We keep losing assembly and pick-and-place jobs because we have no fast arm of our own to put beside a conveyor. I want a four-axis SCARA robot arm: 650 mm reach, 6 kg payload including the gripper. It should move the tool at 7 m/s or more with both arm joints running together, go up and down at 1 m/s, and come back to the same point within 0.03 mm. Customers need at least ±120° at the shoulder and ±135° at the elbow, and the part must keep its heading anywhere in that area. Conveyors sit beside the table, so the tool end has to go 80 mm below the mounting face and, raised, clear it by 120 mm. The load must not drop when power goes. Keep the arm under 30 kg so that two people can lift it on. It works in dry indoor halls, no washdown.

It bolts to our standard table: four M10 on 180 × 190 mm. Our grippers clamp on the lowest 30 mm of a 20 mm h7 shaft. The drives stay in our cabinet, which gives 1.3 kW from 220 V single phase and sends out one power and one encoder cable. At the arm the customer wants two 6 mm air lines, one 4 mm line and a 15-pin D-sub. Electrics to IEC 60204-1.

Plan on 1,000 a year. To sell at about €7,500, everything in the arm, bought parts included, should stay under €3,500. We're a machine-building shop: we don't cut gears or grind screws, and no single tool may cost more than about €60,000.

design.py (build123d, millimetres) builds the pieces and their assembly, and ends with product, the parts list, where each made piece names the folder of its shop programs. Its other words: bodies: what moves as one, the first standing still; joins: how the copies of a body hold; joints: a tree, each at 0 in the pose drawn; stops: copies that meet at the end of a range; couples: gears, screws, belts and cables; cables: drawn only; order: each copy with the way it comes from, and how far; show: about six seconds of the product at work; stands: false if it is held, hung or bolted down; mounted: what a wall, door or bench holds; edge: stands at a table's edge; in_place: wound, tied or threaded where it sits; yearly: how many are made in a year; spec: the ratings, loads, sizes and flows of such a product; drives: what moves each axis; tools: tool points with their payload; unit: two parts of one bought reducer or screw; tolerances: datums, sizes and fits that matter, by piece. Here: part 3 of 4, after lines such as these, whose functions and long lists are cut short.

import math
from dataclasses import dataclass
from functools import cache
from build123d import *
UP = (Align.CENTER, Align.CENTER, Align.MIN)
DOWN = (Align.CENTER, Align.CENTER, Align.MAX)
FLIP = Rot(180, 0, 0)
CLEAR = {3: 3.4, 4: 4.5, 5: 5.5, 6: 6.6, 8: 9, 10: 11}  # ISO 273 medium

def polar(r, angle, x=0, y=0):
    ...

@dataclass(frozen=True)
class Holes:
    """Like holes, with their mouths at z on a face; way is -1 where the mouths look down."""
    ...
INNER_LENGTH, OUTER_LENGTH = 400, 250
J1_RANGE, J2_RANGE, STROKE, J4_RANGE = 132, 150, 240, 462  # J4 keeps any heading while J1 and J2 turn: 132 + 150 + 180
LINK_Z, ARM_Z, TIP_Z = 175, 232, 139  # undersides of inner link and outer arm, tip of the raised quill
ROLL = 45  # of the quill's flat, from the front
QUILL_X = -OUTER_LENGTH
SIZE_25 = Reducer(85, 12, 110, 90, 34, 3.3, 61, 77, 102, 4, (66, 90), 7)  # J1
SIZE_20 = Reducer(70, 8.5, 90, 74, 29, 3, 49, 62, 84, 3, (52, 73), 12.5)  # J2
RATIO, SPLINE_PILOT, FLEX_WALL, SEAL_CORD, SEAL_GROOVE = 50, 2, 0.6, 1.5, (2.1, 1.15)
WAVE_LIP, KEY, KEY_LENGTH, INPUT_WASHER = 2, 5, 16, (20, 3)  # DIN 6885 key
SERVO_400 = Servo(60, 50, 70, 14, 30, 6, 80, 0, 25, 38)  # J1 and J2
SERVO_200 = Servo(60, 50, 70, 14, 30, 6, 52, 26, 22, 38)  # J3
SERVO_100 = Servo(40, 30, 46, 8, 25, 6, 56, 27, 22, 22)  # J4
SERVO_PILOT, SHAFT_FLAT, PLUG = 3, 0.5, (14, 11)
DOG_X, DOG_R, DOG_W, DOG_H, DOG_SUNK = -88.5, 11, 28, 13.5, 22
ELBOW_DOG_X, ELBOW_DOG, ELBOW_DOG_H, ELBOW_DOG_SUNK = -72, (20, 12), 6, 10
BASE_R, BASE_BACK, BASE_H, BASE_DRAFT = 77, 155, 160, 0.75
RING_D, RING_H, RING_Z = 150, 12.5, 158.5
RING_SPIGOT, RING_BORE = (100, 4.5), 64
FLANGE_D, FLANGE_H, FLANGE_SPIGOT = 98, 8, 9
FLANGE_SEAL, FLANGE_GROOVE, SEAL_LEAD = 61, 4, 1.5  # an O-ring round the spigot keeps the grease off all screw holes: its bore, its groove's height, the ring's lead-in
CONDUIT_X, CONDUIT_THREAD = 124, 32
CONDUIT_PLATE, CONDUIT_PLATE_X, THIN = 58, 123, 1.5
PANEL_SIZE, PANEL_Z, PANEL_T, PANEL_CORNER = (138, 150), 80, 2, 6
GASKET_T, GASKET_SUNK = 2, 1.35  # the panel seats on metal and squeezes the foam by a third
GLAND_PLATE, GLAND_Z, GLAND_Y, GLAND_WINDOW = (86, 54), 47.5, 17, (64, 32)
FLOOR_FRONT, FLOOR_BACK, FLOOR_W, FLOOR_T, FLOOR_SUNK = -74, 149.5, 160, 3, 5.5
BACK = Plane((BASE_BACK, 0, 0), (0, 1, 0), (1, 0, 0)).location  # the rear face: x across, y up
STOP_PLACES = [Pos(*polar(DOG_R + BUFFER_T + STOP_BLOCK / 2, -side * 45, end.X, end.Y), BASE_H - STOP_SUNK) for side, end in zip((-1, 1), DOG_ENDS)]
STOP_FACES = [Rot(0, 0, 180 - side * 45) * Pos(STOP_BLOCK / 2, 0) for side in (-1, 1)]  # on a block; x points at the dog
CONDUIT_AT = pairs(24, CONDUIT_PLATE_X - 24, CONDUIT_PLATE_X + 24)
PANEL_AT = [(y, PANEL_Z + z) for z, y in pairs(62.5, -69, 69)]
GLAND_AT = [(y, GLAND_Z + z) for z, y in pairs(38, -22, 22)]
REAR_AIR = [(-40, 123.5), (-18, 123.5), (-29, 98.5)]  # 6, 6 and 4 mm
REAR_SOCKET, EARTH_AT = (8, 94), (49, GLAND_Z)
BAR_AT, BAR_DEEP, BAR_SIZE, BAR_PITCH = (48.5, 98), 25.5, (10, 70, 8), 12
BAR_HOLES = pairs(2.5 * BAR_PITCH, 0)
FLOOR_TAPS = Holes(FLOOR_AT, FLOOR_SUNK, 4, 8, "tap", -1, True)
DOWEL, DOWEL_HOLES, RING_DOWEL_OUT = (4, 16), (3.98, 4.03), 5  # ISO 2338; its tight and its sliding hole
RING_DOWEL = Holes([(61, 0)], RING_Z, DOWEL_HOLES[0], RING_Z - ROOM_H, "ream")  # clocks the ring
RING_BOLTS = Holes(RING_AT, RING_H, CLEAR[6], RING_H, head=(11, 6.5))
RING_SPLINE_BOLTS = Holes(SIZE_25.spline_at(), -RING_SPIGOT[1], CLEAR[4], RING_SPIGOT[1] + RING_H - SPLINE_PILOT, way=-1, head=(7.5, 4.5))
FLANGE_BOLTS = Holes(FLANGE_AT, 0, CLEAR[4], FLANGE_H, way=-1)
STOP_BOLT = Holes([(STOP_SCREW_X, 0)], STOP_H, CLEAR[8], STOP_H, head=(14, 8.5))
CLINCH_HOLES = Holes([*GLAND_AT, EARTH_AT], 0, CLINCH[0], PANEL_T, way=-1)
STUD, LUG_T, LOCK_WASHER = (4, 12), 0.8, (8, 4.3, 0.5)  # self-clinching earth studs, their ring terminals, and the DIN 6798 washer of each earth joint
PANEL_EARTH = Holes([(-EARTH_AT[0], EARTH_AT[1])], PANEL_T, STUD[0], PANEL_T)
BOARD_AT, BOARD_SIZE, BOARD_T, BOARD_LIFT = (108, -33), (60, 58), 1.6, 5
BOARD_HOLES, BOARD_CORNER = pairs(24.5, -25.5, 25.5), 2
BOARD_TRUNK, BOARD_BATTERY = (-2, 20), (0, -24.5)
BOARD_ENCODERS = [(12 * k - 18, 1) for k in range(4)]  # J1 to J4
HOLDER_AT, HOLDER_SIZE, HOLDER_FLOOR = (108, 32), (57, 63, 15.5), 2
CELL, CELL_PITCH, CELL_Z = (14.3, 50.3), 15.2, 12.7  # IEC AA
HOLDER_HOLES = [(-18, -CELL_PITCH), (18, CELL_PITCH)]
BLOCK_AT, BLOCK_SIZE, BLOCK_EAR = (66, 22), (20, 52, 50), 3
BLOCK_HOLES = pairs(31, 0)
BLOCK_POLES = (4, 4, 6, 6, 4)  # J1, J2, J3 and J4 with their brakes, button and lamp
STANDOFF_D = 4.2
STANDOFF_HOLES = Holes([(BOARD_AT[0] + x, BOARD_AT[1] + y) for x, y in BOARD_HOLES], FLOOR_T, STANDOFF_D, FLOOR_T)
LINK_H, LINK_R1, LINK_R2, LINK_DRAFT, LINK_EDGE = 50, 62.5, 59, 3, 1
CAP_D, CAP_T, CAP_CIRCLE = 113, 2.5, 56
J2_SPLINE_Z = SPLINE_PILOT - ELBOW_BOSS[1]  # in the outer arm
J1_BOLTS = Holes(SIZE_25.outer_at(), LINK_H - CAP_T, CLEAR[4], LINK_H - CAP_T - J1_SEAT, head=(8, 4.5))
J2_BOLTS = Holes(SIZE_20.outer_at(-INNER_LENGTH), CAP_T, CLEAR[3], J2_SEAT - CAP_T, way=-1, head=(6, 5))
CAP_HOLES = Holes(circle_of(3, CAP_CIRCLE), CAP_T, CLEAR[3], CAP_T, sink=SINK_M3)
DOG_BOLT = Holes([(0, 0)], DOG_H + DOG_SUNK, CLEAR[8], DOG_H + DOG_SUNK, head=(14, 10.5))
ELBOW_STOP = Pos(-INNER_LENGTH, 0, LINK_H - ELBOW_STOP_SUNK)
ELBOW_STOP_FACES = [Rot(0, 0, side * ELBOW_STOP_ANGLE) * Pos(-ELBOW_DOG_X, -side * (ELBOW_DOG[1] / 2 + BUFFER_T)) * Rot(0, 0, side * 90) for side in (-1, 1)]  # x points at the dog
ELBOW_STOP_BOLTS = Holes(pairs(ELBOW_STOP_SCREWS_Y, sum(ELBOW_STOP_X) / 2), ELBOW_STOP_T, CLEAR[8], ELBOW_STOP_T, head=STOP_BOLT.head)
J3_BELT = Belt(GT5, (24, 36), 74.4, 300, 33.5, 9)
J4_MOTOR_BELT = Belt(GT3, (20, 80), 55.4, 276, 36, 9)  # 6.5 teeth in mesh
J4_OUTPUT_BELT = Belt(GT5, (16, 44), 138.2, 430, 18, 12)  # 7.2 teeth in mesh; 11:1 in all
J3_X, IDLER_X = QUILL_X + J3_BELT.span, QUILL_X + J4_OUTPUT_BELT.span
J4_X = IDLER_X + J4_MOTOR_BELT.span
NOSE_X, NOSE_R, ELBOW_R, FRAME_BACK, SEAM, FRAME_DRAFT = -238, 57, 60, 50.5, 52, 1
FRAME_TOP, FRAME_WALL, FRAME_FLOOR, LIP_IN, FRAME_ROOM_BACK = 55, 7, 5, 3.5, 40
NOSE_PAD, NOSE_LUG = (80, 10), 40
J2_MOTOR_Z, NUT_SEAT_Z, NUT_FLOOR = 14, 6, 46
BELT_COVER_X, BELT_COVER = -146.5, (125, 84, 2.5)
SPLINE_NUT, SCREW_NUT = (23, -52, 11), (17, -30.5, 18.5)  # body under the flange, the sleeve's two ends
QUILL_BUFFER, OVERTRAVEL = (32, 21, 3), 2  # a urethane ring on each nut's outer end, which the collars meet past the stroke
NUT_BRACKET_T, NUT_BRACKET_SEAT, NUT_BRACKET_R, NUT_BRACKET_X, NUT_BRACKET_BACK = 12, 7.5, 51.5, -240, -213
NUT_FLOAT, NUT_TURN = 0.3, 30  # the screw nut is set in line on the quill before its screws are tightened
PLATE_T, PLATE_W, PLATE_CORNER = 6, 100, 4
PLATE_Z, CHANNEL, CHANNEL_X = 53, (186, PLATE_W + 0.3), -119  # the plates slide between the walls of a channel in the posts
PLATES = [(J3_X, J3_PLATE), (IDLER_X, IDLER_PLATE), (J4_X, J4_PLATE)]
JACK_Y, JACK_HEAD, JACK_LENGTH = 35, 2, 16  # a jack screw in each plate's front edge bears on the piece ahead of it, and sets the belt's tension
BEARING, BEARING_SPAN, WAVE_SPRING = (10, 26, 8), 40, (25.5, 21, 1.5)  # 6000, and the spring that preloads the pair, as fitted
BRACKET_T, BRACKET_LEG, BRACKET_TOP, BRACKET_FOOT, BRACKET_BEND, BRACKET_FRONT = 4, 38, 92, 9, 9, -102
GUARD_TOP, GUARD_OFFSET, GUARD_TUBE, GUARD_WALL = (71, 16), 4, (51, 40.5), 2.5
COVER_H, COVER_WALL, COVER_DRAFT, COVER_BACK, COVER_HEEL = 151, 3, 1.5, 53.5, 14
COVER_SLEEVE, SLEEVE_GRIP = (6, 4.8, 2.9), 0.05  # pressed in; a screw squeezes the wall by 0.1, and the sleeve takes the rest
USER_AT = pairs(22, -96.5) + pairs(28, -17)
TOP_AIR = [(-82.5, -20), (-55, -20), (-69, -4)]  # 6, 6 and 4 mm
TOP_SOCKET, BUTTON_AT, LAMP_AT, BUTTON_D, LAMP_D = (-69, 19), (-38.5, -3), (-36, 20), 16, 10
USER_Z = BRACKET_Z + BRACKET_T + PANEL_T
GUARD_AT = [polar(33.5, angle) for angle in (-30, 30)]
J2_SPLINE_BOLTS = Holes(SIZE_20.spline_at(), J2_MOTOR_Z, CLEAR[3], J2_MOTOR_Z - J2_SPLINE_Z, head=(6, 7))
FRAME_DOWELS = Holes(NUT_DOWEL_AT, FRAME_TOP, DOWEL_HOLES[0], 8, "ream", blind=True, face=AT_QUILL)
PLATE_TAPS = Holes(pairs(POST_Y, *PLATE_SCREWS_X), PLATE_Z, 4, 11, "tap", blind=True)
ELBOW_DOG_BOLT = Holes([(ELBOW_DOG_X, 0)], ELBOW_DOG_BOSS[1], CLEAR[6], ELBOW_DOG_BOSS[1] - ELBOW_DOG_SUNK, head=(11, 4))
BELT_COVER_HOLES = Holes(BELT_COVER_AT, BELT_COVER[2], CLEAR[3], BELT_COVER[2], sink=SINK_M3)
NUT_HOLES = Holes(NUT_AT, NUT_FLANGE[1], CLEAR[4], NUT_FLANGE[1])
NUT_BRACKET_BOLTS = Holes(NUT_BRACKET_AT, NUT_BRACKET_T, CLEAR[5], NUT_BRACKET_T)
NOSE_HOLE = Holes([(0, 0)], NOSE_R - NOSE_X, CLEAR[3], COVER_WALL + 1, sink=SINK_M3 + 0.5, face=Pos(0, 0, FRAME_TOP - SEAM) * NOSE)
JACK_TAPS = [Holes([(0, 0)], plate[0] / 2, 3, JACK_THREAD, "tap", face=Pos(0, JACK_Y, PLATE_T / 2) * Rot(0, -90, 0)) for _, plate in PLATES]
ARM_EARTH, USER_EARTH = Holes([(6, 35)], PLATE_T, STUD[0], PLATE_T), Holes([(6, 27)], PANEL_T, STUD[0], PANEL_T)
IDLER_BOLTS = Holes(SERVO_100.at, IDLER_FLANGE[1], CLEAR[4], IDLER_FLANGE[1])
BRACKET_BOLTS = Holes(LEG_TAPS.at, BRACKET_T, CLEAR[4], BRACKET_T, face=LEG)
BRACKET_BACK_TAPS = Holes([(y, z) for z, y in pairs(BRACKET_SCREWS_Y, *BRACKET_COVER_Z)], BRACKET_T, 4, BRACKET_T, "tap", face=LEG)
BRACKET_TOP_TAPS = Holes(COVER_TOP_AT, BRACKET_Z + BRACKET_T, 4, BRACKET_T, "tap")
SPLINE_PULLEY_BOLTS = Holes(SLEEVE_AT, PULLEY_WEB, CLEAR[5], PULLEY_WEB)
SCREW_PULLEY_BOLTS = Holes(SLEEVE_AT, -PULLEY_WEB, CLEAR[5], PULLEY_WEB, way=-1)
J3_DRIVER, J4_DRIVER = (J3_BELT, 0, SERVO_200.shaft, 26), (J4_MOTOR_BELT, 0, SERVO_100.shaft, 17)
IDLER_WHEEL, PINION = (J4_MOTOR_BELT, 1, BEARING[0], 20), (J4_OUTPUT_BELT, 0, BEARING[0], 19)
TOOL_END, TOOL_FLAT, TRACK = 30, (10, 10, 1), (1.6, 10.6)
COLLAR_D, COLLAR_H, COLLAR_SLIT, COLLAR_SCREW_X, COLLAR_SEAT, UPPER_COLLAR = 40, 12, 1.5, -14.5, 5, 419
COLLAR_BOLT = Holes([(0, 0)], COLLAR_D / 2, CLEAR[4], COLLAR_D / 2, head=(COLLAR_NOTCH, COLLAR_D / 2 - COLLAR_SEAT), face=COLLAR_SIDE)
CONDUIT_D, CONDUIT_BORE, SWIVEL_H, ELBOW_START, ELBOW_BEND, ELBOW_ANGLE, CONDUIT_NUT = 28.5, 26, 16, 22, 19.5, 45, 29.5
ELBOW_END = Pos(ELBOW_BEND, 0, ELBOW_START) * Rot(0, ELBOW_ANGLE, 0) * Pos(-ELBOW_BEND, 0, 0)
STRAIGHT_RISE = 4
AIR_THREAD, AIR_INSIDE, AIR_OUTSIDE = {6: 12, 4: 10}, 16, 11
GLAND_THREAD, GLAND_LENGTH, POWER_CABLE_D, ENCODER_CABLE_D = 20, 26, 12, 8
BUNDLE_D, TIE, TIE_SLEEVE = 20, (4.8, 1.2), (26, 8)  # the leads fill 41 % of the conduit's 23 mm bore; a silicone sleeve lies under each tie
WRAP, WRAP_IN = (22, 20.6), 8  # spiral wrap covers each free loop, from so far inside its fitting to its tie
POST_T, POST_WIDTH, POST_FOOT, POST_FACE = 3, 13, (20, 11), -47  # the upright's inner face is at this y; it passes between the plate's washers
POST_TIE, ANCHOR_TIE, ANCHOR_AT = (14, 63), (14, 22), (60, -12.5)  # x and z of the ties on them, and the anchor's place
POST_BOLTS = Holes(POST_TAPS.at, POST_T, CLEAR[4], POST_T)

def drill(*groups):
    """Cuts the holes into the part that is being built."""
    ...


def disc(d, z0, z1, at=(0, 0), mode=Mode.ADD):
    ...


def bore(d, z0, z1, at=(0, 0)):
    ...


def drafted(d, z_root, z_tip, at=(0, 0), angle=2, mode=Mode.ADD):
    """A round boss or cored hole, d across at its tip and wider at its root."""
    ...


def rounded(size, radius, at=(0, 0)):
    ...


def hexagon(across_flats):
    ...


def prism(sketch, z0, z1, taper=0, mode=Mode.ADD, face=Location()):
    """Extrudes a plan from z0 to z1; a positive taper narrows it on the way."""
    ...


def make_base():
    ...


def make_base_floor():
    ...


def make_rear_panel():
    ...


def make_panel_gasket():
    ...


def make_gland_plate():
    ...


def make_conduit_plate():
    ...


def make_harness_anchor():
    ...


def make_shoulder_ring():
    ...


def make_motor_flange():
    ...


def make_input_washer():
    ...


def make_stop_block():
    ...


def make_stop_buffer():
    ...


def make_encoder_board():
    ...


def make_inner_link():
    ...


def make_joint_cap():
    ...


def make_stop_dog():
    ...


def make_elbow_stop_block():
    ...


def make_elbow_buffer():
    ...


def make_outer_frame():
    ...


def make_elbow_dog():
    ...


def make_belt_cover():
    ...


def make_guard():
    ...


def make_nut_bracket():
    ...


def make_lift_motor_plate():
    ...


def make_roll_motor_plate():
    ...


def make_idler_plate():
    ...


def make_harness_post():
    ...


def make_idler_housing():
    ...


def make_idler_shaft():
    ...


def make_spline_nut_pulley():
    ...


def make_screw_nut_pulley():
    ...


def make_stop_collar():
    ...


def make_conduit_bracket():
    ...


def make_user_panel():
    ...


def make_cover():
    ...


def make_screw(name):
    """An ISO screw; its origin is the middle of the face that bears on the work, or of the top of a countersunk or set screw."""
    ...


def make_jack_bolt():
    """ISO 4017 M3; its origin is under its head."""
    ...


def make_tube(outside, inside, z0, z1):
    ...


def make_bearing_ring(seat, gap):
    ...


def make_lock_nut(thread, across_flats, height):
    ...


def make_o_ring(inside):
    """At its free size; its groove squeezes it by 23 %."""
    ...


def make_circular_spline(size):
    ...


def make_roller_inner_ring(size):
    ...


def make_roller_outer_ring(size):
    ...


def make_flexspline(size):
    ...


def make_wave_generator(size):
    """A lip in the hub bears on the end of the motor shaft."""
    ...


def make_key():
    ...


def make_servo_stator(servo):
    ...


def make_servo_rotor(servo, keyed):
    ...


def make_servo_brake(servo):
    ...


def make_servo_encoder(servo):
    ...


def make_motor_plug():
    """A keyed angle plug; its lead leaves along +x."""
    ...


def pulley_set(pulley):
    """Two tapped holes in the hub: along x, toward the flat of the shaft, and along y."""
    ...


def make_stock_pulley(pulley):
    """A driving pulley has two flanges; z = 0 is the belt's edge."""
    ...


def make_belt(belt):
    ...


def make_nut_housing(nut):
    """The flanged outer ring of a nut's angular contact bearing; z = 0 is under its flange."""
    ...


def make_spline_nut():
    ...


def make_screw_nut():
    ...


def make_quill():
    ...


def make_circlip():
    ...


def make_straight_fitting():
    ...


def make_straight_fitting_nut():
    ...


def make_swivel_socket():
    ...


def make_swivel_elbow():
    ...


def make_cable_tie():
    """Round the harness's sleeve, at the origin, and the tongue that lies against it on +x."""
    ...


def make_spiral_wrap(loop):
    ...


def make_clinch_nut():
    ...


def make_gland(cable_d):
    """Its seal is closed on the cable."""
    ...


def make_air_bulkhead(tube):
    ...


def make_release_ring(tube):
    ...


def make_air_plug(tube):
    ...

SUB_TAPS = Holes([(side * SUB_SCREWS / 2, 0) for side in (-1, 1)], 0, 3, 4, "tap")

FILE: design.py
@cache
def make_user_socket():
    """z = 0 is the face of its flange, behind the panel."""
    with BuildPart() as part:
        prism(rounded((39.2, 12.5), 1.5), -4, 0)
        prism(rounded((27, 10), 2), -9, -4)
        with BuildSketch():
            Trapezoid(25.6, 8, 80)
        extrude(amount=5.5)
        with Locations(*[(2.74 * (k - (n - 1) / 2), y, 5.5) for n, y in ((8, -1.42), (7, 1.42)) for k in range(n)]):
            Cylinder(0.55, 4, align=DOWN, mode=Mode.SUBTRACT)
        drill(SUB_TAPS)
    return part.part


@cache
def make_jack_screw():
    with BuildPart() as part:
        prism(hexagon(4.8), 0, 3.5)
        disc(3, -5.5, 0)
        bore(2.5, 0.7, 3.5)
    return part.part


def make_panel_button(d, length):
    """A flat push button or lamp with a threaded barrel."""
    with BuildPart() as part:
        drafted(d + 1, 0, 2.5, angle=20)
        disc(d, -length, 0)
        add(make_tube(d - 3, d - 4, 2, 2.5), mode=Mode.SUBTRACT)
    return part.part


def make_earth_lug():
    with BuildPart() as part:
        disc(8, 0, LUG_T)
        prism(rounded((4, 14), 1, (0, 7)), 0, LUG_T)
        bore(4.3, 0, LUG_T)
    return part.part


def cell_places():
    return [Pos(-CELL[1] / 2, CELL_PITCH * (k - 1.5), CELL_Z) * Rot(0, 90, 0) for k in range(4)]


HOLDER_BOLTS = Holes(HOLDER_HOLES, HOLDER_FLOOR, CLEAR[3], HOLDER_FLOOR)


def make_cell_holder():
    with BuildPart() as part:
        prism(rounded(HOLDER_SIZE[:2], 2), 0, HOLDER_SIZE[2])
        with Locations(*cell_places()):
            Cylinder(CELL[0] / 2, CELL[1], align=UP, mode=Mode.SUBTRACT)
        with Locations((0, 0, HOLDER_FLOOR)), GridLocations(36, 2 * CELL_PITCH, 2, 2):
            Box(8, 20, HOLDER_SIZE[2], align=UP, mode=Mode.SUBTRACT)
        drill(HOLDER_BOLTS)
    return part.part


def make_cell():
    with BuildPart() as part:
        disc(CELL[0], 0, CELL[1] - 1.2)
        disc(5.1, 0, CELL[1])
    return part.part


BLOCK_BOLTS = Holes(BLOCK_HOLES, BLOCK_EAR, CLEAR[3], BLOCK_EAR)


def plug_y(k):
    """The middle of a plug on the power connector."""
    return BLOCK_SIZE[1] * ((sum(BLOCK_POLES[:k]) + BLOCK_POLES[k] / 2) / sum(BLOCK_POLES) - 0.5)


def make_power_connector():
    """A 24-pole header with its five keyed plugs on top."""
    with BuildPart() as part:
        prism(rounded((BLOCK_SIZE[0] / 2, BLOCK_SIZE[1] + 18), 2), 0, BLOCK_EAR)
        prism(rounded(BLOCK_SIZE[:2], 1.5), 0, BLOCK_SIZE[2])
        for k, poles in enumerate(BLOCK_POLES):
            with Locations((0, plug_y(k), BLOCK_SIZE[2])):
                Box(BLOCK_SIZE[0] - 6, BLOCK_SIZE[1] * poles / sum(BLOCK_POLES) - 1.5, 6, align=UP)
        drill(BLOCK_BOLTS)
    return part.part


BAR_BOLTS = Holes(BAR_HOLES, BAR_SIZE[2], CLEAR[4], BAR_SIZE[2])
BAR_WAYS = Holes([(0, BAR_PITCH * (k - 1.5)) for k in range(4)], BAR_SIZE[2], 4, BAR_SIZE[2], "tap")


def make_earth_bar():
    with BuildPart() as part:
        Box(*BAR_SIZE, align=UP)
        drill(BAR_BOLTS, BAR_WAYS)
    return part.part


# ======== Where things stand

def behind(place, thickness):
    return place * Pos(0, 0, -thickness) * FLIP


LINK = Pos(0, 0, LINK_Z)
ARM = Pos(-INNER_LENGTH, 0, ARM_Z)
RING = Pos(0, 0, RING_Z)

J1_REDUCER = RING * Pos(0, 0, RING_H - SPLINE_PILOT)
J1_MOTOR = RING * Pos(0, 0, -RING_SPIGOT[1] - FLANGE_H)
J2_REDUCER = ARM * Pos(0, 0, J2_SPLINE_Z) * FLIP
J2_MOTOR = ARM * Pos(0, 0, J2_MOTOR_Z) * Rot(0, 0, 90) * FLIP
J2_INPUT = J2_REDUCER * Rot(0, 0, -90)
SEAL_SEAT = Pos(0, 0, SEAL_GROOVE[1] - SEAL_CORD / 2)  # of an O-ring, over the face that squeezes it
FLOOR = Pos(0, 0, FLOOR_SUNK - FLOOR_T)
BOARD = Pos(*BOARD_AT, FLOOR_SUNK + BOARD_LIFT)
HOLDER, BLOCK, ANCHOR = (Pos(*at, FLOOR_SUNK) for at in (HOLDER_AT, BLOCK_AT, ANCHOR_AT))
BAR = BACK * Pos(*BAR_AT, -BAR_DEEP)
PANEL = BACK * Pos(0, 0, -PANEL_T)
GLANDS = [BACK * Pos(side * GLAND_Y, GLAND_Z, PANEL_T) * Rot(0, 0, 90) for side in (-1, 1)]
STRAIGHT = Pos(CONDUIT_X, 0, BASE_H)
DOG = LINK * Pos(DOG_X, 0, DOG_SUNK) * FLIP
CAPS = [LINK * Pos(0, 0, LINK_H - CAP_T), LINK * Pos(-INNER_LENGTH, 0, CAP_T) * FLIP]
UNDER_BELTS = ARM * Pos(BELT_COVER_X, 0, 0) * FLIP
GUARD = ARM * Pos(QUILL_X, 0, -NOSE_PAD[1])
LOWER_NUT = ARM * Pos(QUILL_X, 0, NUT_SEAT_Z)
NUT_BRACKET = ARM * Pos(QUILL_X, 0, FRAME_TOP)
UPPER_NUT = NUT_BRACKET * Pos(0, 0, NUT_BRACKET_SEAT)
TURNED = Rot(0, 0, ROLL)
SPLINE_PULLEY = LOWER_NUT * TURNED * Pos(0, 0, SPLINE_NUT[2])
SCREW_PULLEY = UPPER_NUT * Pos(0, 0, SCREW_NUT[1])
J3_SEAT, IDLER_SEAT, J4_SEAT = SEATS = [ARM * Pos(x, 0, PLATE_Z) for x, _ in PLATES]
PLATE_GAPS = [x - plate[0] / 2 - ahead for (x, plate), ahead in zip(PLATES, [NUT_BRACKET_BACK] + [x + plate[0] / 2 for x, plate in PLATES])]
JACKS = [seat * taps.mouths(gap - JACK_HEAD)[0] for seat, taps, gap in zip(SEATS, JACK_TAPS, PLATE_GAPS)]
J3_MOTOR = J3_SEAT * Pos(0, 0, PLATE_T) * Rot(0, 0, -90) * FLIP
J4_MOTOR = J4_SEAT * Pos(0, 0, PLATE_T) * Rot(0, 0, 90) * FLIP
IDLER = IDLER_SEAT * Pos(0, 0, PLATE_T)
J3_PULLEY = ARM * Pos(J3_X, 0, J3_BELT.z) * Rot(0, 0, -90)
J4_PULLEY = ARM * Pos(J4_X, 0, J4_MOTOR_BELT.z) * Rot(0, 0, 90)
IDLER_PULLEY = ARM * Pos(IDLER_X, 0, J4_MOTOR_BELT.z)
PINION_PLACE = ARM * Pos(IDLER_X, 0, J4_OUTPUT_BELT.z + J4_OUTPUT_BELT.width) * FLIP
QUILL_BUFFERS = [LOWER_NUT * Pos(0, 0, SPLINE_NUT[1] - QUILL_BUFFER[2]), UPPER_NUT * Pos(0, 0, SCREW_NUT[2])]
IDLER_BEARINGS = [IDLER, IDLER * Pos(0, 0, BEARING_SPAN - BEARING[2])]
QUILL = Pos(QUILL_X - INNER_LENGTH, 0, TIP_Z) * TURNED
COLLARS = [QUILL * Pos(0, 0, TOOL_END) * Rot(0, 0, -90 - ROLL), QUILL * Pos(0, 0, UPPER_COLLAR) * Rot(0, 0, -ROLL)]
TOP = ARM * Pos(0, 0, USER_Z)
TIE_AT = [(post * Pos(x, POST_FACE + TIE_SLEEVE[0] / 2, z)).position for post, (x, z) in ((ANCHOR, ANCHOR_TIE), (IDLER, POST_TIE))]
TIES = [Pos(at) * Rot(0, -90, 0) * Rot(0, 0, -90) for at in TIE_AT]
# The harness's free loops, each from inside its fitting, round these corners, to the far side of its tie
BASE_CORNERS = [(CONDUIT_X, 0, 105), (86, TIE_AT[0].Y, 110), (-22, TIE_AT[0].Y, 134), (-22, TIE_AT[0].Y, TIE_AT[0].Z)]  # a bight beside the J1 motor
ARM_CORNERS = [(0, 0, 146), (-18, -37, 137), (-61, -38, 113.5)]  # between the motors and the cover
BASE_LOOP = FilletPolyline((CONDUIT_X, 0, BASE_H - 11 + WRAP_IN), *BASE_CORNERS, TIE_AT[0] + (TIE_SLEEVE[1] / 2, 0, 0), radius=35)
ARM_LOOP = FilletPolyline(*[(ARM * Pos(at)).position for at in ((0, 0, USER_Z - 11 + WRAP_IN), *ARM_CORNERS)], *[TIE_AT[1] + (x, 0, 0) for x in (10, -TIE_SLEEVE[1] / 2)], radius=30)
# The rear sleeves lie level, as the mould's pins do.
SLEEVES = [place * Pos(0, 0, -COVER_SLEEVE[2] / 2) for place in [Pos((ARM * mouth).position) * Rot(0, 90, 0) for mouth in BRACKET_BACK_TAPS.mouths(COVER_WALL / 2)]
           + [ARM * mouth for mouth in BRACKET_TOP_TAPS.mouths(COVER_WALL / 2)]]
COVER = ARM * Pos(0, 0, SEAM)
AIR = [BACK * Pos(*at) for at in REAR_AIR] + [TOP * Pos(*at) for at in TOP_AIR]
AIR_6, AIR_4 = [AIR[k] for k in (0, 1, 3, 4)], [AIR[2], AIR[5]]
AIR_NUTS = [behind(place, PANEL_T) for place in AIR]
SOCKETS = [PANEL * Pos(*REAR_SOCKET) * Rot(0, 0, 90), TOP * Pos(*TOP_SOCKET, -PANEL_T)]
# Earth joints, each on bare metal and under a toothed washer: studs in the rear panel, the idler plate and the user panel, the last through the bracket,
# and the ways of the bar. The screw outside the rear panel is for the installer's bond alone.
STUDS = [PANEL * PANEL_EARTH.mouths()[0] * FLIP * Rot(0, 0, 180), IDLER_SEAT * ARM_EARTH.mouths(-PLATE_T)[0] * Rot(0, 0, 90), TOP * Pos(*USER_EARTH.at[0]) * FLIP * Rot(0, 0, 90)]
LUGS = [stud * Pos(0, 0, t) for stud, t in zip(STUDS, (PANEL_T, PLATE_T, PANEL_T + BRACKET_T))] + [BAR * way * Rot(0, 0, 90) for way in BAR_WAYS.mouths()]
LOCK_WASHERS = [lug * Pos(0, 0, LUG_T) for lug in LUGS] + [BAR * seat for seat in BAR_BOLTS.seats()] + [BACK * Pos(*EARTH_AT)]
EARTH_HEADS = [washer * Pos(0, 0, LOCK_WASHER[2]) for washer in LOCK_WASHERS]
PLUG_WAYS = {"J1": (0, 0), "J2": (-90, -90), "J3": (-90, -90), "J4": (-90, -90)}  # how each motor's power and encoder plug is turned
MOTORS = {"J1": (SERVO_400, J1_MOTOR), "J2": (SERVO_400, J2_MOTOR), "J3": (SERVO_200, J3_MOTOR), "J4": (SERVO_100, J4_MOTOR)}
PLUGS = {axis: [place * socket * Rot(0, 0, turn) for socket, turn in zip(servo.sockets, PLUG_WAYS[axis])] for axis, (servo, place) in MOTORS.items()}


def on(place, seats):
    return [place * seat for seat in seats]


def spots(at, z):
    return [Pos(x, y, z) for x, y in at]


# Liquid lock cracks PC-ABS: the screws of the outer arm's covers, bracket and panel are bought with a nylon patch (DIN 267-28), and go in dry.
LOCKED, PATCHED = ", thread lock", ", nylon patch"
SCREWS = {  # standard and places
    "Ring screw": ("ISO4762 M6x16", on(RING, RING_BOLTS.seats())),
    "J1 spline screw" + LOCKED: ("ISO4762 M4x16", on(RING, RING_SPLINE_BOLTS.seats())),
    "J1 output screw" + LOCKED: ("ISO4762 M4x25", on(LINK, J1_BOLTS.seats())),
    "Flange screw": ("ISO4762 M4x16", on(J1_MOTOR, FLANGE_BOLTS.seats())),
    "Motor screw": ("ISO4762 M4x12", on(J1_MOTOR, SERVO_400.ears.seats()) + on(J2_MOTOR, SERVO_400.ears.seats())),
    "Input screw" + LOCKED: ("ISO4762 M5x12", [place * Pos(0, 0, size.shaft_end + WAVE_LIP + INPUT_WASHER[1]) for place, size in ((J1_REDUCER, SIZE_25), (J2_REDUCER, SIZE_20))]),
    "Stop block screw" + LOCKED: ("ISO4762 M8x25", [place * STOP_BOLT.seats()[0] for place in STOP_PLACES]),
    "Conduit plate screw" + LOCKED: ("ISO7380 M4x8", spots(CONDUIT_AT, BASE_H)),
    "Rear panel screw" + LOCKED: ("ISO7380 M4x8", on(BACK, spots(PANEL_AT, 0))),
    "Gland plate screw" + LOCKED: ("ISO7380 M4x6", on(BACK, spots(GLAND_AT, PANEL_T))),
    "Earth way screw": ("ISO4762 M4x8", EARTH_HEADS[3:7]),
    "Earth bar screw": ("ISO4762 M4x16", EARTH_HEADS[7:9]),
    "Earth screw": ("ISO7380 M4x8", EARTH_HEADS[9:]),
    "Floor screw" + LOCKED: ("ISO7380 M4x10", FLOOR_TAPS.mouths(FLOOR_T)),
    "Board screw": ("ISO7380 M3x6", on(BOARD, spots(BOARD_HOLES, BOARD_T))),
    "Holder screw": ("ISO7380 M3x6", on(HOLDER, HOLDER_BOLTS.seats()) + on(BLOCK, BLOCK_BOLTS.seats())),
    "Anchor screw" + LOCKED: ("ISO7380 M4x6", on(ANCHOR, POST_BOLTS.seats())),
    "Dog screw" + LOCKED: ("ISO4762 M8x40", on(DOG, DOG_BOLT.seats())),
    "Elbow stop screw" + LOCKED: ("ISO4762 M8x20", on(LINK * ELBOW_STOP, ELBOW_STOP_BOLTS.seats())),
    "Cap screw" + LOCKED: ("ISO10642 M3x8", [seat for cap in CAPS for seat in on(cap, CAP_HOLES.mouths(-0.09))]),
    "J2 spline screw" + LOCKED: ("ISO4762 M3x16", on(ARM, J2_SPLINE_BOLTS.seats())),
    "J2 output screw" + LOCKED: ("ISO4762 M3x25", on(LINK, J2_BOLTS.seats())),
    "Elbow dog screw" + LOCKED: ("ISO4762 M6x20", on(ARM, ELBOW_DOG_BOLT.seats())),
    "Belt cover screw" + PATCHED: ("ISO10642 M3x8", on(UNDER_BELTS, BELT_COVER_HOLES.mouths(-0.09))),
    "Guard screw": ("ISO4762 M3x8", [GUARD * seat * FLIP for seat in spots(GUARD_AT, -GUARD_WALL)]),
    "Nut flange screw": ("ISO4762 M4x12", on(LOWER_NUT, NUT_HOLES.seats()) + on(UPPER_NUT * Rot(0, 0, NUT_TURN), NUT_HOLES.seats())),
    "Pulley screw" + LOCKED: ("ISO7380 M5x10", on(SPLINE_PULLEY, SPLINE_PULLEY_BOLTS.seats()) + on(SCREW_PULLEY, SCREW_PULLEY_BOLTS.seats())),
    "Nut bracket screw": ("ISO4762 M5x20", on(NUT_BRACKET, NUT_BRACKET_BOLTS.seats())),
    "Plate screw": ("ISO4762 M4x16", on(ARM, PLATE_TAPS.mouths(PLATE_T + 0.8))),
    "Belt motor screw": ("ISO4762 M4x12", on(J3_MOTOR, SERVO_200.ears.seats()) + on(J4_MOTOR, SERVO_100.ears.seats())),
    "Idler screw": ("ISO4762 M4x10", on(IDLER, IDLER_BOLTS.seats())),
    "Post screw": ("ISO4762 M4x8", on(IDLER, POST_BOLTS.seats())),
    "Set screw" + LOCKED: ("ISO4026 M4x5", [place * holes.face * Pos(0, 0, pulley[2] / 2 - flat + 5) for place, pulley in (
        (J3_PULLEY, J3_DRIVER), (J4_PULLEY, J4_DRIVER), (IDLER_PULLEY, IDLER_WHEEL), (PINION_PLACE, PINION)) for holes, flat in zip(pulley_set(pulley), (SHAFT_FLAT, 0))]),
    "Collar screw" + LOCKED: ("ISO4762 M4x12", [collar * COLLAR_BOLT.seats()[0] for collar in COLLARS]),
    "Bracket screw" + PATCHED: ("ISO7380 M4x12", on(ARM, BRACKET_BOLTS.seats())),
    "Cover screw" + PATCHED: ("ISO7380 M4x8", on(ARM, BRACKET_BACK_TAPS.mouths(COVER_WALL) + BRACKET_TOP_TAPS.mouths(COVER_WALL))),
    "Nose screw" + PATCHED: ("ISO10642 M3x10", on(COVER, NOSE_HOLE.mouths(-0.34))),
    "User panel screw" + PATCHED: ("ISO7380 M4x6", on(TOP, spots(USER_AT, 0))),
}


def with_lock(name):
    """A piece's full name: a locked screw's says how it is locked."""
    return next((name + lock for lock in (LOCKED, PATCHED) if name + lock in SCREWS), name)


def screws(name):
    standard, places = SCREWS[with_lock(name)]
    return at_each(places, make_screw(standard))


def at_each(places, piece):
    return [place * piece for place in places]


def seal_places(reducer, size):
    return [reducer * SEAL_SEAT, reducer * Pos(0, 0, size.height - SEAL_GROOVE[1] + SEAL_CORD / 2)]


if __name__ == "__main__":
    j1_seals, j2_seals = seal_places(J1_REDUCER, SIZE_25), seal_places(J2_REDUCER, SIZE_20)
    inputs = [J1_REDUCER * Pos(0, 0, SIZE_25.shaft_end), J2_INPUT * Pos(0, 0, SIZE_20.shaft_end)]
    assembly = Compound(children=[
        Location() * make_base(),  # Base-1
        FLOOR * make_base_floor(),  # Base floor-1
        *screws("Floor screw"),  # Floor screw, thread lock
        *at_each(on(FLOOR, STANDOFF_HOLES.mouths(-FLOOR_T)), make_tube(STANDOFF_D, 3, 0, FLOOR_T + BOARD_LIFT)),  # Board standoff
        BOARD * make_encoder_board(),  # Encoder board-1
        *screws("Board screw"),  # Board screw
        HOLDER * make_cell_holder(),  # Cell holder-1
        *at_each(on(HOLDER, cell_places()), make_cell()),  # Backup cell
        BLOCK * make_power_connector(),  # Power connector-1
        *screws("Holder screw"),  # Holder screw
        BAR * make_earth_bar(),  # Earth bar-1
        *screws("Earth bar screw"),  # Earth bar screw
        *screws("Earth way screw"),  # Earth way screw
        BACK * Pos(0, 0, -PANEL_T - GASKET_SUNK) * make_panel_gasket(),  # Panel gasket-1
        PANEL * make_rear_panel(),  # Rear panel-1
        *screws("Rear panel screw"),  # Rear panel screw, thread lock
        *at_each(on(PANEL, CLINCH_HOLES.mouths()), make_clinch_nut()),  # Clinch nut
        BACK * make_gland_plate(),  # Gland plate-1
        *screws("Gland plate screw"),  # Gland plate screw, thread lock
        GLANDS[0] * make_gland(ENCODER_CABLE_D),  # Encoder cable gland-1
        GLANDS[1] * make_gland(POWER_CABLE_D),  # Power cable gland-1
        *at_each([behind(gland, PANEL_T) for gland in GLANDS], make_lock_nut(GLAND_THREAD, 25, 5)),  # Gland nut
        *screws("Earth screw"),  # Earth screw
        *at_each(STUDS, make_tube(STUD[0], 0, 0, STUD[1])),  # Earth stud
        *at_each(LUGS, make_earth_lug()),  # Earth lug
        *at_each(LOCK_WASHERS, make_tube(*LOCK_WASHER[:2], 0, LOCK_WASHER[2])),  # Toothed lock washer
        *at_each(EARTH_HEADS[:3], make_lock_nut(4, 7, 3.2)),  # Earth nut
        Pos(0, 0, BASE_H - THIN) * make_conduit_plate(),  # Conduit plate-1
        *screws("Conduit plate screw"),  # Conduit plate screw, thread lock
        STRAIGHT * make_straight_fitting(),  # Straight conduit fitting-1
        STRAIGHT * make_straight_fitting_nut(),  # Straight fitting nut-1
        ANCHOR * make_harness_anchor(),  # Harness anchor-1
        *screws("Anchor screw"),  # Anchor screw, thread lock
        IDLER * make_harness_post(),  # Harness post-1
        *screws("Post screw"),  # Post screw
        Location() * make_spiral_wrap(BASE_LOOP),  # Base spiral wrap-1
        Location() * make_spiral_wrap(ARM_LOOP),  # Arm spiral wrap-1
        *at_each(TIES, make_tube(TIE_SLEEVE[0], WRAP[0], -TIE_SLEEVE[1] / 2, TIE_SLEEVE[1] / 2)),  # Harness sleeve
        TIES[0] * make_cable_tie(),  # Base cable tie-1
        TIES[1] * make_cable_tie(),  # Arm cable tie-1
        *at_each([behind(STRAIGHT, THIN), behind(TOP, PANEL_T)], make_lock_nut(CONDUIT_THREAD, 36, 6)),  # Conduit lock nut
        *at_each(STOP_PLACES, make_stop_block()),  # Stop block
        *at_each([place * face for place, face in zip(STOP_PLACES, STOP_FACES)], make_stop_buffer()),  # Stop buffer
        *screws("Stop block screw"),  # Stop block screw, thread lock
        RING_DOWEL.mouths(RING_DOWEL_OUT - DOWEL[1])[0] * make_tube(DOWEL[0], 0, 0, DOWEL[1]),  # Ring dowel-1
        RING * make_shoulder_ring(),  # Shoulder ring-1
        *screws("Ring screw"),  # Ring screw
        J1_MOTOR * make_motor_flange(),  # Motor flange-1
        J1_MOTOR * Pos(0, 0, FLANGE_H + FLANGE_GROOVE + SEAL_GROOVE[0] / 2) * make_o_ring(FLANGE_SEAL),  # Flange O-ring-1
        *at_each([J1_MOTOR * SEAL_SEAT, J2_MOTOR * SEAL_SEAT], make_o_ring(SERVO_400.pilot)),  # Motor O-ring
        *screws("Flange screw"),  # Flange screw
        J1_MOTOR * make_servo_stator(SERVO_400),  # J1 motor stator-1
        J1_MOTOR * make_servo_rotor(SERVO_400, True),  # J1 motor rotor-1
        J1_MOTOR * make_servo_encoder(SERVO_400),  # J1 encoder-1
        *at_each(PLUGS["J1"], make_motor_plug()),  # J1 motor plug
        J1_REDUCER * make_circular_spline(SIZE_25),  # J1 circular spline-1
        J1_REDUCER * make_roller_inner_ring(SIZE_25),  # J1 cross-roller inner ring-1
        J1_REDUCER * make_roller_outer_ring(SIZE_25),  # J1 cross-roller outer ring-1
        J1_REDUCER * make_flexspline(SIZE_25),  # J1 flexspline-1
        J1_REDUCER * make_wave_generator(SIZE_25),  # J1 wave generator-1
        j1_seals[0] * make_o_ring(SIZE_25.seals[0]),  # J1 spline O-ring-1
        j1_seals[1] * make_o_ring(SIZE_25.seals[1]),  # J1 output O-ring-1
        *screws("J1 spline screw"),  # J1 spline screw, thread lock
        *screws("J1 output screw"),  # J1 output screw, thread lock
        *screws("Motor screw"),  # Motor screw
        *at_each([end * Pos(0, 0, -2 - KEY_LENGTH) for end in inputs], make_key()),  # Input key
        *at_each([end * Pos(0, 0, WAVE_LIP) for end in inputs], make_input_washer()),  # Input washer
        *screws("Input screw"),  # Input screw, thread lock
        LINK * make_inner_link(),  # Inner link-1
        *at_each(CAPS, make_joint_cap()),  # Joint cap
        *screws("Cap screw"),  # Cap screw, thread lock
        DOG * make_stop_dog(),  # Stop dog-1
        *screws("Dog screw"),  # Dog screw, thread lock
        LINK * ELBOW_STOP * make_elbow_stop_block(),  # Elbow stop block-1
        *at_each(on(LINK * ELBOW_STOP, ELBOW_STOP_FACES), make_elbow_buffer()),  # Elbow buffer
        *screws("Elbow stop screw"),  # Elbow stop screw, thread lock
        J2_REDUCER * make_circular_spline(SIZE_20),  # J2 circular spline-1
        J2_REDUCER * make_roller_inner_ring(SIZE_20),  # J2 cross-roller inner ring-1
        J2_REDUCER * make_roller_outer_ring(SIZE_20),  # J2 cross-roller outer ring-1
        J2_REDUCER * make_flexspline(SIZE_20),  # J2 flexspline-1
        J2_INPUT * make_wave_generator(SIZE_20),  # J2 wave generator-1
        j2_seals[0] * make_o_ring(SIZE_20.seals[0]),  # J2 spline O-ring-1
        j2_seals[1] * make_o_ring(SIZE_20.seals[1]),  # J2 output O-ring-1
        *screws("J2 spline screw"),  # J2 spline screw, thread lock
        *screws("J2 output screw"),  # J2 output screw, thread lock
        J2_MOTOR * make_servo_stator(SERVO_400),  # J2 motor stator-1
        J2_MOTOR * make_servo_rotor(SERVO_400, True),  # J2 motor rotor-1
        J2_MOTOR * make_servo_encoder(SERVO_400),  # J2 encoder-1
        *at_each(PLUGS["J2"], make_motor_plug()),  # J2 motor plug
        ARM * make_outer_frame(),  # Outer frame-1
        ARM * Pos(ELBOW_DOG_X, 0, -ELBOW_DOG_H) * make_elbow_dog(),  # Elbow dog-1
        *screws("Elbow dog screw"),  # Elbow dog screw, thread lock
        UNDER_BELTS * make_belt_cover(),  # Belt cover-1
        *screws("Belt cover screw"),  # Belt cover screw, nylon patch
        GUARD * make_guard(),  # Guard-1
        *screws("Guard screw"),  # Guard screw
        LOWER_NUT * make_nut_housing(SPLINE_NUT),  # Spline nut bearing-1
        LOWER_NUT * TURNED * make_spline_nut(),  # Spline nut-1
        SPLINE_PULLEY * make_spline_nut_pulley(),  # Spline nut pulley-1
        NUT_BRACKET * make_nut_bracket(),  # Nut bracket-1
        *at_each(on(ARM, FRAME_DOWELS.mouths(-7)), make_tube(DOWEL[0], 0, 0, DOWEL[1])),  # Bracket dowel
        *screws("Nut bracket screw"),  # Nut bracket screw
        UPPER_NUT * Rot(0, 0, NUT_TURN) * make_nut_housing(SCREW_NUT),  # Screw nut bearing-1
        UPPER_NUT * make_screw_nut(),  # Screw nut-1
        SCREW_PULLEY * make_screw_nut_pulley(),  # Screw nut pulley-1
        *at_each(QUILL_BUFFERS, make_tube(*QUILL_BUFFER[:2], 0, QUILL_BUFFER[2])),  # Quill buffer
        *screws("Nut flange screw"),  # Nut flange screw
        *screws("Pulley screw"),  # Pulley screw, thread lock
        J3_SEAT * make_lift_motor_plate(),  # Lift motor plate-1
        J3_MOTOR * make_servo_stator(SERVO_200),  # J3 motor stator-1
        J3_MOTOR * make_servo_rotor(SERVO_200, False),  # J3 motor rotor-1
        J3_MOTOR * make_servo_brake(SERVO_200),  # J3 brake-1
        J3_MOTOR * make_servo_encoder(SERVO_200),  # J3 encoder-1
        *at_each(PLUGS["J3"], make_motor_plug()),  # J3 motor plug
        J3_PULLEY * make_stock_pulley(J3_DRIVER),  # J3 motor pulley-1
        ARM * Pos(QUILL_X, 0, J3_BELT.z) * make_belt(J3_BELT),  # J3 belt-1
        IDLER_SEAT * make_idler_plate(),  # Idler plate-1
        IDLER * make_idler_housing(),  # Idler housing-1
        *screws("Idler screw"),  # Idler screw
        *at_each(IDLER_BEARINGS, make_bearing_ring(BEARING[1], 0.02)),  # Idler bearing outer ring
        *at_each(IDLER_BEARINGS, make_bearing_ring(BEARING[0], -0.02)),  # Idler bearing inner ring
        IDLER * Pos(0, 0, BEARING_SPAN) * make_tube(*WAVE_SPRING[:2], 0, WAVE_SPRING[2]),  # Idler wave spring-1
        IDLER * make_idler_shaft(),  # Idler shaft-1
        IDLER_PULLEY * make_stock_pulley(IDLER_WHEEL),  # Idler pulley-1
        PINION_PLACE * make_stock_pulley(PINION),  # Idler pinion pulley-1
        ARM * Pos(QUILL_X, 0, J4_OUTPUT_BELT.z) * make_belt(J4_OUTPUT_BELT),  # J4 output belt-1
        J4_SEAT * make_roll_motor_plate(),  # Roll motor plate-1
        J4_MOTOR * make_servo_stator(SERVO_100),  # J4 motor stator-1
        J4_MOTOR * make_servo_rotor(SERVO_100, False),  # J4 motor rotor-1
        J4_MOTOR * make_servo_brake(SERVO_100),  # J4 brake-1
        J4_MOTOR * make_servo_encoder(SERVO_100),  # J4 encoder-1
        *at_each(PLUGS["J4"], make_motor_plug()),  # J4 motor plug
        J4_PULLEY * make_stock_pulley(J4_DRIVER),  # J4 motor pulley-1
        IDLER_PULLEY * make_belt(J4_MOTOR_BELT),  # J4 motor belt-1
        *screws("Belt motor screw"),  # Belt motor screw
        *screws("Set screw"),  # Set screw, thread lock
        *at_each(on(ARM, PLATE_TAPS.mouths(PLATE_T)), make_tube(9, 4.3, 0, 0.8)),  # Plate washer
        *screws("Plate screw"),  # Plate screw
        *at_each(JACKS, make_jack_bolt()),  # Tension screw
        QUILL * make_quill(),  # Quill-1
        *at_each(COLLARS, make_stop_collar()),  # Stop collar
        *screws("Collar screw"),  # Collar screw, thread lock
        COLLARS[1] * Pos(0, 0, COLLAR_H) * make_circlip(),  # Circlip-1
        ARM * make_conduit_bracket(),  # Conduit bracket-1
        *screws("Bracket screw"),  # Bracket screw, nylon patch
        COVER * make_cover(),  # Cover-1
        *at_each(SLEEVES, make_tube(*COVER_SLEEVE[:2], 0, COVER_SLEEVE[2])),  # Cover sleeve
        *screws("Cover screw"),  # Cover screw, nylon patch
        *screws("Nose screw"),  # Nose screw, nylon patch
        TOP * Pos(0, 0, -PANEL_T) * make_user_panel(),  # User panel-1
        *screws("User panel screw"),  # User panel screw, nylon patch
        TOP * make_swivel_socket(),  # Swivel socket-1
        TOP * make_swivel_elbow(),  # Swivel elbow-1

        *at_each(AIR_6, make_air_bulkhead(6)),  # Large air bulkhead
        *at_each(AIR_6, make_release_ring(6)),  # Large release ring
        *at_each(AIR_6, make_air_plug(6)),  # Large air plug
        *at_each([AIR_NUTS[k] for k in (0, 1, 3, 4)], make_lock_nut(AIR_THREAD[6], 14, 3)),  # Large bulkhead nut
        *at_each(AIR_4, make_air_bulkhead(4)),  # Small air bulkhead
        *at_each(AIR_4, make_release_ring(4)),  # Small release ring
        *at_each(AIR_4, make_air_plug(4)),  # Small air plug
        *at_each([AIR_NUTS[k] for k in (2, 5)], make_lock_nut(AIR_THREAD[4], 12, 3)),  # Small bulkhead nut
        *at_each(SOCKETS, make_user_socket()),  # User socket
        *at_each([seat for socket in SOCKETS for seat in on(socket, SUB_TAPS.mouths(PANEL_T))], make_jack_screw()),  # Jack screw
        TOP * Pos(*BUTTON_AT) * make_panel_button(BUTTON_D, 18),  # Brake release button-1
        behind(TOP * Pos(*BUTTON_AT), PANEL_T) * make_lock_nut(BUTTON_D, 18, 3),  # Button nut-1
        TOP * Pos(*LAMP_AT) * make_panel_button(LAMP_D, 14),  # Status lamp-1
        behind(TOP * Pos(*LAMP_AT), PANEL_T) * make_lock_nut(LAMP_D, 12, 3),  # Lamp nut-1
    ])


# ======== Harness

BASE_BODY, LINK_BODY, ARM_BODY, SWIVEL_BODY, FOOT_BODY = "base", "inner link", "outer arm", "swivel", "foot swivel"
RISING, FALLING, FORWARD, BACKWARD, LEFT, RIGHT = (0, 0, 1), (0, 0, -1), (-1, 0, 0), (1, 0, 0), (0, -1, 0), (0, 1, 0)
ARCH = [(FOOT_BODY, CONDUIT_X, 200, 0), (FOOT_BODY, 100, 348, 15), (LINK_BODY, 6, 501, 50), (LINK_BODY, -213, 566, 97)]  # body, x, z, lean from upright
# Both of its ends turn in their fittings, so that it is not wrung: at the end of J1's range the arch has swung so far about its foot
FOOT_SWING = round(math.degrees(math.atan2(*polar(INNER_LENGTH, J1_RANGE, CONDUIT_X)[::-1])))
# The leads lie loose and greased, and nothing holds them from the tie on the anchor to the tie on the post. J1 and J2 together twist them by
# 2 x 116 - 132 + 150 = 250 degrees at the worst; over these 1.4 m that is 179 a metre. They slide round in the swivels, but are carried along with them here
ELBOW_SWEEP = 8.5  # the bundle cuts the elbow's corner from so far before and after it, at R40


def via(body, place, point, way):
    start = (place * Pos(*point)).position
    ahead = ((place * Pos(*point) * Pos(*way)).position - start).normalized()
    return [body, [round(v, 2) for v in start], [round(v, 3) for v in ahead]]


def in_base(*steps):
    return [via(BASE_BODY, Location(), *step) for step in steps]


def in_arm(*steps):
    return [via(ARM_BODY, ARM, *step) for step in steps]


def arch(x=0, y=0):
    """From inside the straight fitting's nut to inside the elbow's, x and y off the conduit's middle."""
    return [via(FOOT_BODY, STRAIGHT, (x, y, STRAIGHT_RISE + 13), RISING),
            *(via(body, Pos(along, 0, z) * Rot(0, -tilt, 0), (x, y, 0), RISING) for body, along, z, tilt in ARCH),
            *(via(SWIVEL_BODY, TOP * ELBOW_END, (-x, y, z), FALLING) for z in (CONDUIT_NUT, 13))]


def stations(loop, step=16):
    """Places along a free loop from its fitting to its tie, without twist."""
    count = round(loop.length / step)
    planes = [Plane(loop @ 0, FORWARD, FALLING)]
    for k in range(1, count + 1):
        planes.append(Plane(loop @ (k / count), planes[-1].x_dir, loop % (k / count)))
    return [plane.location for plane in planes[1:]]


BASE_STATIONS, ARM_STATIONS = stations(BASE_LOOP), stations(ARM_LOOP)


def in_bundle(x, y):
    """From tie to tie, x and y off the bundle's middle."""
    return [*(via(BASE_BODY, place, (-x, y, 0), FALLING) for place in BASE_STATIONS[::-1]), via(BASE_BODY, STRAIGHT, (x, y, -11), RISING), *arch(x, y),
            via(SWIVEL_BODY, TOP * ELBOW_END, (-x, y, ELBOW_SWEEP), FALLING), via(SWIVEL_BODY, TOP, (-x, y, ELBOW_START - ELBOW_SWEEP), FALLING),
            *(via(ARM_BODY, place, (x, y, 0), RISING) for place in ARM_STATIONS)]


def into_plug(axis, which):
    return [via(BASE_BODY if axis == "J1" else ARM_BODY, PLUGS[axis][which], (PLUG[0] / 2 + 4, 0, PLUG[1] - 4), FORWARD)]


def from_power(k, across=0):
    return [via(BASE_BODY, BLOCK, (across, plug_y(k), BLOCK_SIZE[2] + 6), RISING)]


def from_board(at):
    return [via(BASE_BODY, BOARD, (*at, BOARD_T), RISING), via(BASE_BODY, BOARD, (*at, BOARD_T + 10), RISING)]


def from_lug(k):
    return [via(BASE_BODY, LUGS[k], (0, 13, 2), (0, 1, 0.2))]


def into_lug(body, k):
    return [via(body, LUGS[k], (0, 13, 2), (0, -1, -0.2))]


def from_gland(k, inside):
    return [via(BASE_BODY, GLANDS[k], (0, 0, z), FALLING) for z in (GLAND_LENGTH - 1, -inside)]


def from_union(k):
    return [via(BASE_BODY, AIR[k], (0, 0, z - AIR_INSIDE), FALLING) for z in (5, 0)]


def into_union(k):
    return [via(ARM_BODY, AIR[k], (0, 0, z - AIR_INSIDE), RISING) for z in (0, 5)]


def cable(name, d, finish, *stretches):
    return {"name": name, "d": d, "finish": finish, "through": [point for stretch in stretches for point in stretch]}


def lead(name, finish, start, *ends):
    d, at = LAY[name]
    return cable(name, d, finish, start, in_bundle(*at), *ends)


# Diameter and place in the bundle. The leads are twisted ETFE cores for robots, rated for 180 degrees of twist a metre, without a jacket; those of the encoders have a screen
LAY = {name: (d, polar((BUNDLE_D - d) / 2, angle)) for name, d, angle in (
    ("air line 2", 6, -62), ("air line 1", 6, -10), ("air line 3", 4, 32), ("user line, 15 cores", 4.5, 65), ("J4 encoder lead", 4, 98), ("J2 encoder lead", 4, 129),
    ("J4 motor and brake lead", 4, 160), ("J2 motor lead", 3.5, 189), ("J3 motor and brake lead", 4, 222), ("J3 encoder lead", 4, 255))}
LAY |= {name: (2, polar(2.5, angle)) for name, angle in (("brake release lead", 15), ("lamp lead", 75), ("user panel earth wire", 135), ("arm earth wire", 195))}
POWER, SIGNAL, TUBE, EARTH, GREY = "orange rubber", "dark green rubber", "blue plastic", "yellow rubber", "grey rubber"
# Rails, all from the control cabinet, which takes 220 V through its own 16 A breaker:
#   Motors: three phases and earth from each drive (310 V link); J1, J2 2.8 A rated and 8.4 A peak, J3 1.6 and 4.8 A, J4 1.1 and 3.3 A.
#     Power cable, power connector (10 A a pole), one plug and one lead of 0.5 mm2 cores for each motor: 4 + 4 + 6 + 6 poles.
#   Earth: the power cable's earth core goes to the earth bar, through no plug. The bar earths the base, on whose bare seats floor and conduit plate are screwed,
#     and has a wire each to the rear panel, the idler plate with the outer arm, and the user panel with its bracket.
#   Brakes: 24 V, 0.3 A each, from the J3 and J4 drives' brake outputs, on two more cores of those motors' leads.
#     The release button is an input of the cabinet, and the lamp an output (24 V, 20 mA); they share the fifth plug, 4 poles.
#   Encoders: 5 V, 0.1 A each, and one RS-485 pair each. Encoder cable, encoder board, one lead to each encoder.
#     The screens run through the board on pins of their own, and are earthed at its screws.
#   Backup: 3.6 V, 0.1 mA; each encoder has a lithium cell of its own, behind a fuse and a diode on the board.
#   The stop button is on the cabinet, and gives a stop of category 1 (IEC 60204-1): the drives brake at peak torque, J1 in 0.36 s at the worst;
#     after 0.5 s its two channels take the torque off, and the brakes close. Without power, relays in the drives short the windings of J1 and J2.
#     The controller starts to brake early enough to keep each joint in its range; the hard stops take the drives' peak torque and a jog at 250 mm/s.
# All that ends on the rear panel has slack for it to come back 150 mm, to change the cells and to wire the earth bar.
CABLES = [
    cable("corrugated conduit", CONDUIT_D, "#262626 plastic", arch()),
    cable("power cable", POWER_CABLE_D, "black rubber", from_gland(1, 17)),
    cable("power cable's cores", 8.5, "black rubber", from_gland(1, 17)[1:],
          in_base(((85, 18, 54), (-0.9, 0.2, 0.8)), ((75, 23, 76), (0, 0.2, 0.8)), ((88, 28, 101), (0.9, 0, 0.7)), ((109, 27, 107), (1, -0.1, -0.1)),
                  ((127, 24, 98), (0.9, -0.2, -1)), ((135, 22, 74), (-0.1, 0, -0.9)), ((124, 24, 54), (-1, 0.2, -0.8))),
          [via(BASE_BODY, BLOCK, (BLOCK_SIZE[0] / 2, 12, GLAND_Z - FLOOR_SUNK), FORWARD)]),
    cable("encoder cable", ENCODER_CABLE_D, "black rubber", from_gland(0, 11),
          in_base(((81, -25, 42), (-1, -0.1, 0)), ((58, -26, 52), (-0.9, 0, 1)), ((50, -24, 72), (0, 0.1, 0.6)), ((60, -19, 93), (1, 0.3, 0.8)), ((86, -13, 98), (1, 0.2, -0.3)),
                  ((103, -10, 84), (0.5, 0, -0.9))),
          [via(BASE_BODY, BOARD, (*BOARD_TRUNK, BOARD_T + z), FALLING) for z in (10, 0)]),
    cable("power cable's earth core", 3, EARTH, [via(BASE_BODY, GLANDS[1], (0, -4, -17), FALLING)],
          in_base(((125, 28, 48), (-1, 0.7, 0.1)), ((74, 33, 85), (-0.4, -0.6, 0.9)), ((80, 12, 102), (1, -1, 0.4)), ((135, 7, 90), (0.9, 0.8, -0.6))), into_lug(BASE_BODY, 3)),
    cable("rear panel earth wire", 3, EARTH, from_lug(4), in_base(((102, 8, 114), (-1, 0.1, -0.1)), ((83, 12, 92), (0, -0.1, -1)), ((109, -4, 71), (1, -0.7, 0)),
                 ((141, -38, 77), (0.7, -1, -0.4))), into_lug(BASE_BODY, 0)),
    lead("arm earth wire", EARTH, from_lug(5) + in_base(((131, -9, 90), (-0.4, -0.9, -0.6)), ((100, -40, 32), (-0.8, -0.2, -0.9))),
         in_arm(((-140, -7, 105), (-0.4, 1, -0.7)), ((-139, 24, 77), (0.5, 0.9, -1))), into_lug(ARM_BODY, 1)),
    lead("user panel earth wire", EARTH, from_lug(6) + in_base(((122, -9, 89), (-0.7, -0.8, -0.8)), ((85, -46, 28), (-1, 0.3, 0))),
         in_arm(((-120, -24, 129), (-0.4, 0.9, 0.8)), ((-96, 14, 163), (1, 0.6, 0.6)), ((-46, 26, 183), (1, 0.1, 0.3))), into_lug(ARM_BODY, 2)),
    cable("battery lead, 5 cores", 3, "red rubber", [via(BASE_BODY, HOLDER, (26.5, -22, HOLDER_SIZE[2]), RISING)], in_base(((115, -52, 35), (-1, -1, -0.8))),
          [via(BASE_BODY, BOARD, (*BOARD_BATTERY, BOARD_T + z), FALLING) for z in (8, 0)]),
    cable("J1 motor lead", 3.5, POWER, from_power(0), in_base(((59, -5, 76), (-0.9, -0.8, 0.6)), ((47, -18, 73), (-0.6, -0.8, -1)), ((45, -16, 46), (0, 1, -0.9)),
                 ((42, -1, 43), (-0.3, 1, 0.4))), into_plug("J1", 0)),
    cable("J1 encoder lead", 4, SIGNAL, from_board(BOARD_ENCODERS[0]), in_base(((85, -31, 33), (-1, 0.3, 0.9)), ((71, -27, 36), (-0.9, 0.3, -0.3)),
                 ((51, -17, 23), (-1, 0.4, -0.1)), ((42, -13, 26), (-1, 0.5, 0.9))), into_plug("J1", 1)),
    lead("J2 motor lead", POWER, from_power(1) + in_base(((76, 2, 77), (1, -0.7, 0.3)), ((100, -30, 41), (-0.3, -0.4, -1))),
         in_arm(((-135, -5, 105), (0, 1, -0.3)), ((-98, 32, 91), (1, 0.3, -0.2))), into_plug("J2", 0)),
    lead("J2 encoder lead", SIGNAL, from_board(BOARD_ENCODERS[1]) + in_base(((115, -28, 56), (1, -0.4, 0.5)), ((127, -36, 56), (1, -1, -0.7)),
                 ((131, -45, 44), (-0.2, -0.4, -0.9)), ((120, -48, 32), (-0.9, 0, -0.3))),
         in_arm(((-116, -24, 114), (-0.5, 0.9, 0)), ((-92, 21, 111), (0.8, 0.5, -0.1))), into_plug("J2", 1)),
    lead("J3 motor and brake lead", POWER, from_power(2) + in_base(((86, 1, 83), (0.7, -0.9, 0)), ((101, -35, 36), (-0.5, -0.3, -1))), into_plug("J3", 0)),
    lead("J3 encoder lead", SIGNAL, from_board(BOARD_ENCODERS[2]) + in_base(((122, -30, 49), (1, -0.3, 0.8)), ((137, -37, 51), (1, -0.6, -0.5)),
                 ((144, -45, 36), (-0.2, -0.3, -1)), ((133, -46, 23), (-1, 0.1, -0.4))), into_plug("J3", 1)),
    lead("J4 motor and brake lead", POWER, from_power(3) + in_base(((73, 10, 85), (0.3, -0.7, 0.1)), ((91, -36, 35), (-0.9, -0.4, -1))),
         in_arm(((-122, -22, 114), (-0.3, 1, -0.1)), ((-95, 19, 106), (1, 0.5, -0.1))), into_plug("J4", 0)),
    lead("J4 encoder lead", SIGNAL, from_board(BOARD_ENCODERS[3]) + in_base(((110, -44, 43), (-1, -0.5, 0.1)), ((93, -46, 39), (-1, 0.1, -0.4))),
         in_arm(((-119, -19, 121), (-0.6, 1, 0.5)), ((-102, 19, 147), (1, 0.6, 0.5))), into_plug("J4", 1)),
    lead("user line, 15 cores", GREY, [via(BASE_BODY, SOCKETS[0], (0, 0, -9), FALLING)] + in_base(((85, 19, 105), (-1, -0.1, 0.3)), ((58, -1, 109), (-0.3, -0.9, -0.1)),
                 ((95, -53, 76), (0.8, -0.3, -1)), ((100, -53, 47), (-0.5, 0.2, -1))),
         in_arm(((-115, -22, 124), (-1, 0.9, 0.8)), ((-94, 13, 156), (0.9, 0.3, 0.7))), [via(ARM_BODY, SOCKETS[1], (0, 0, -9), RISING)]),
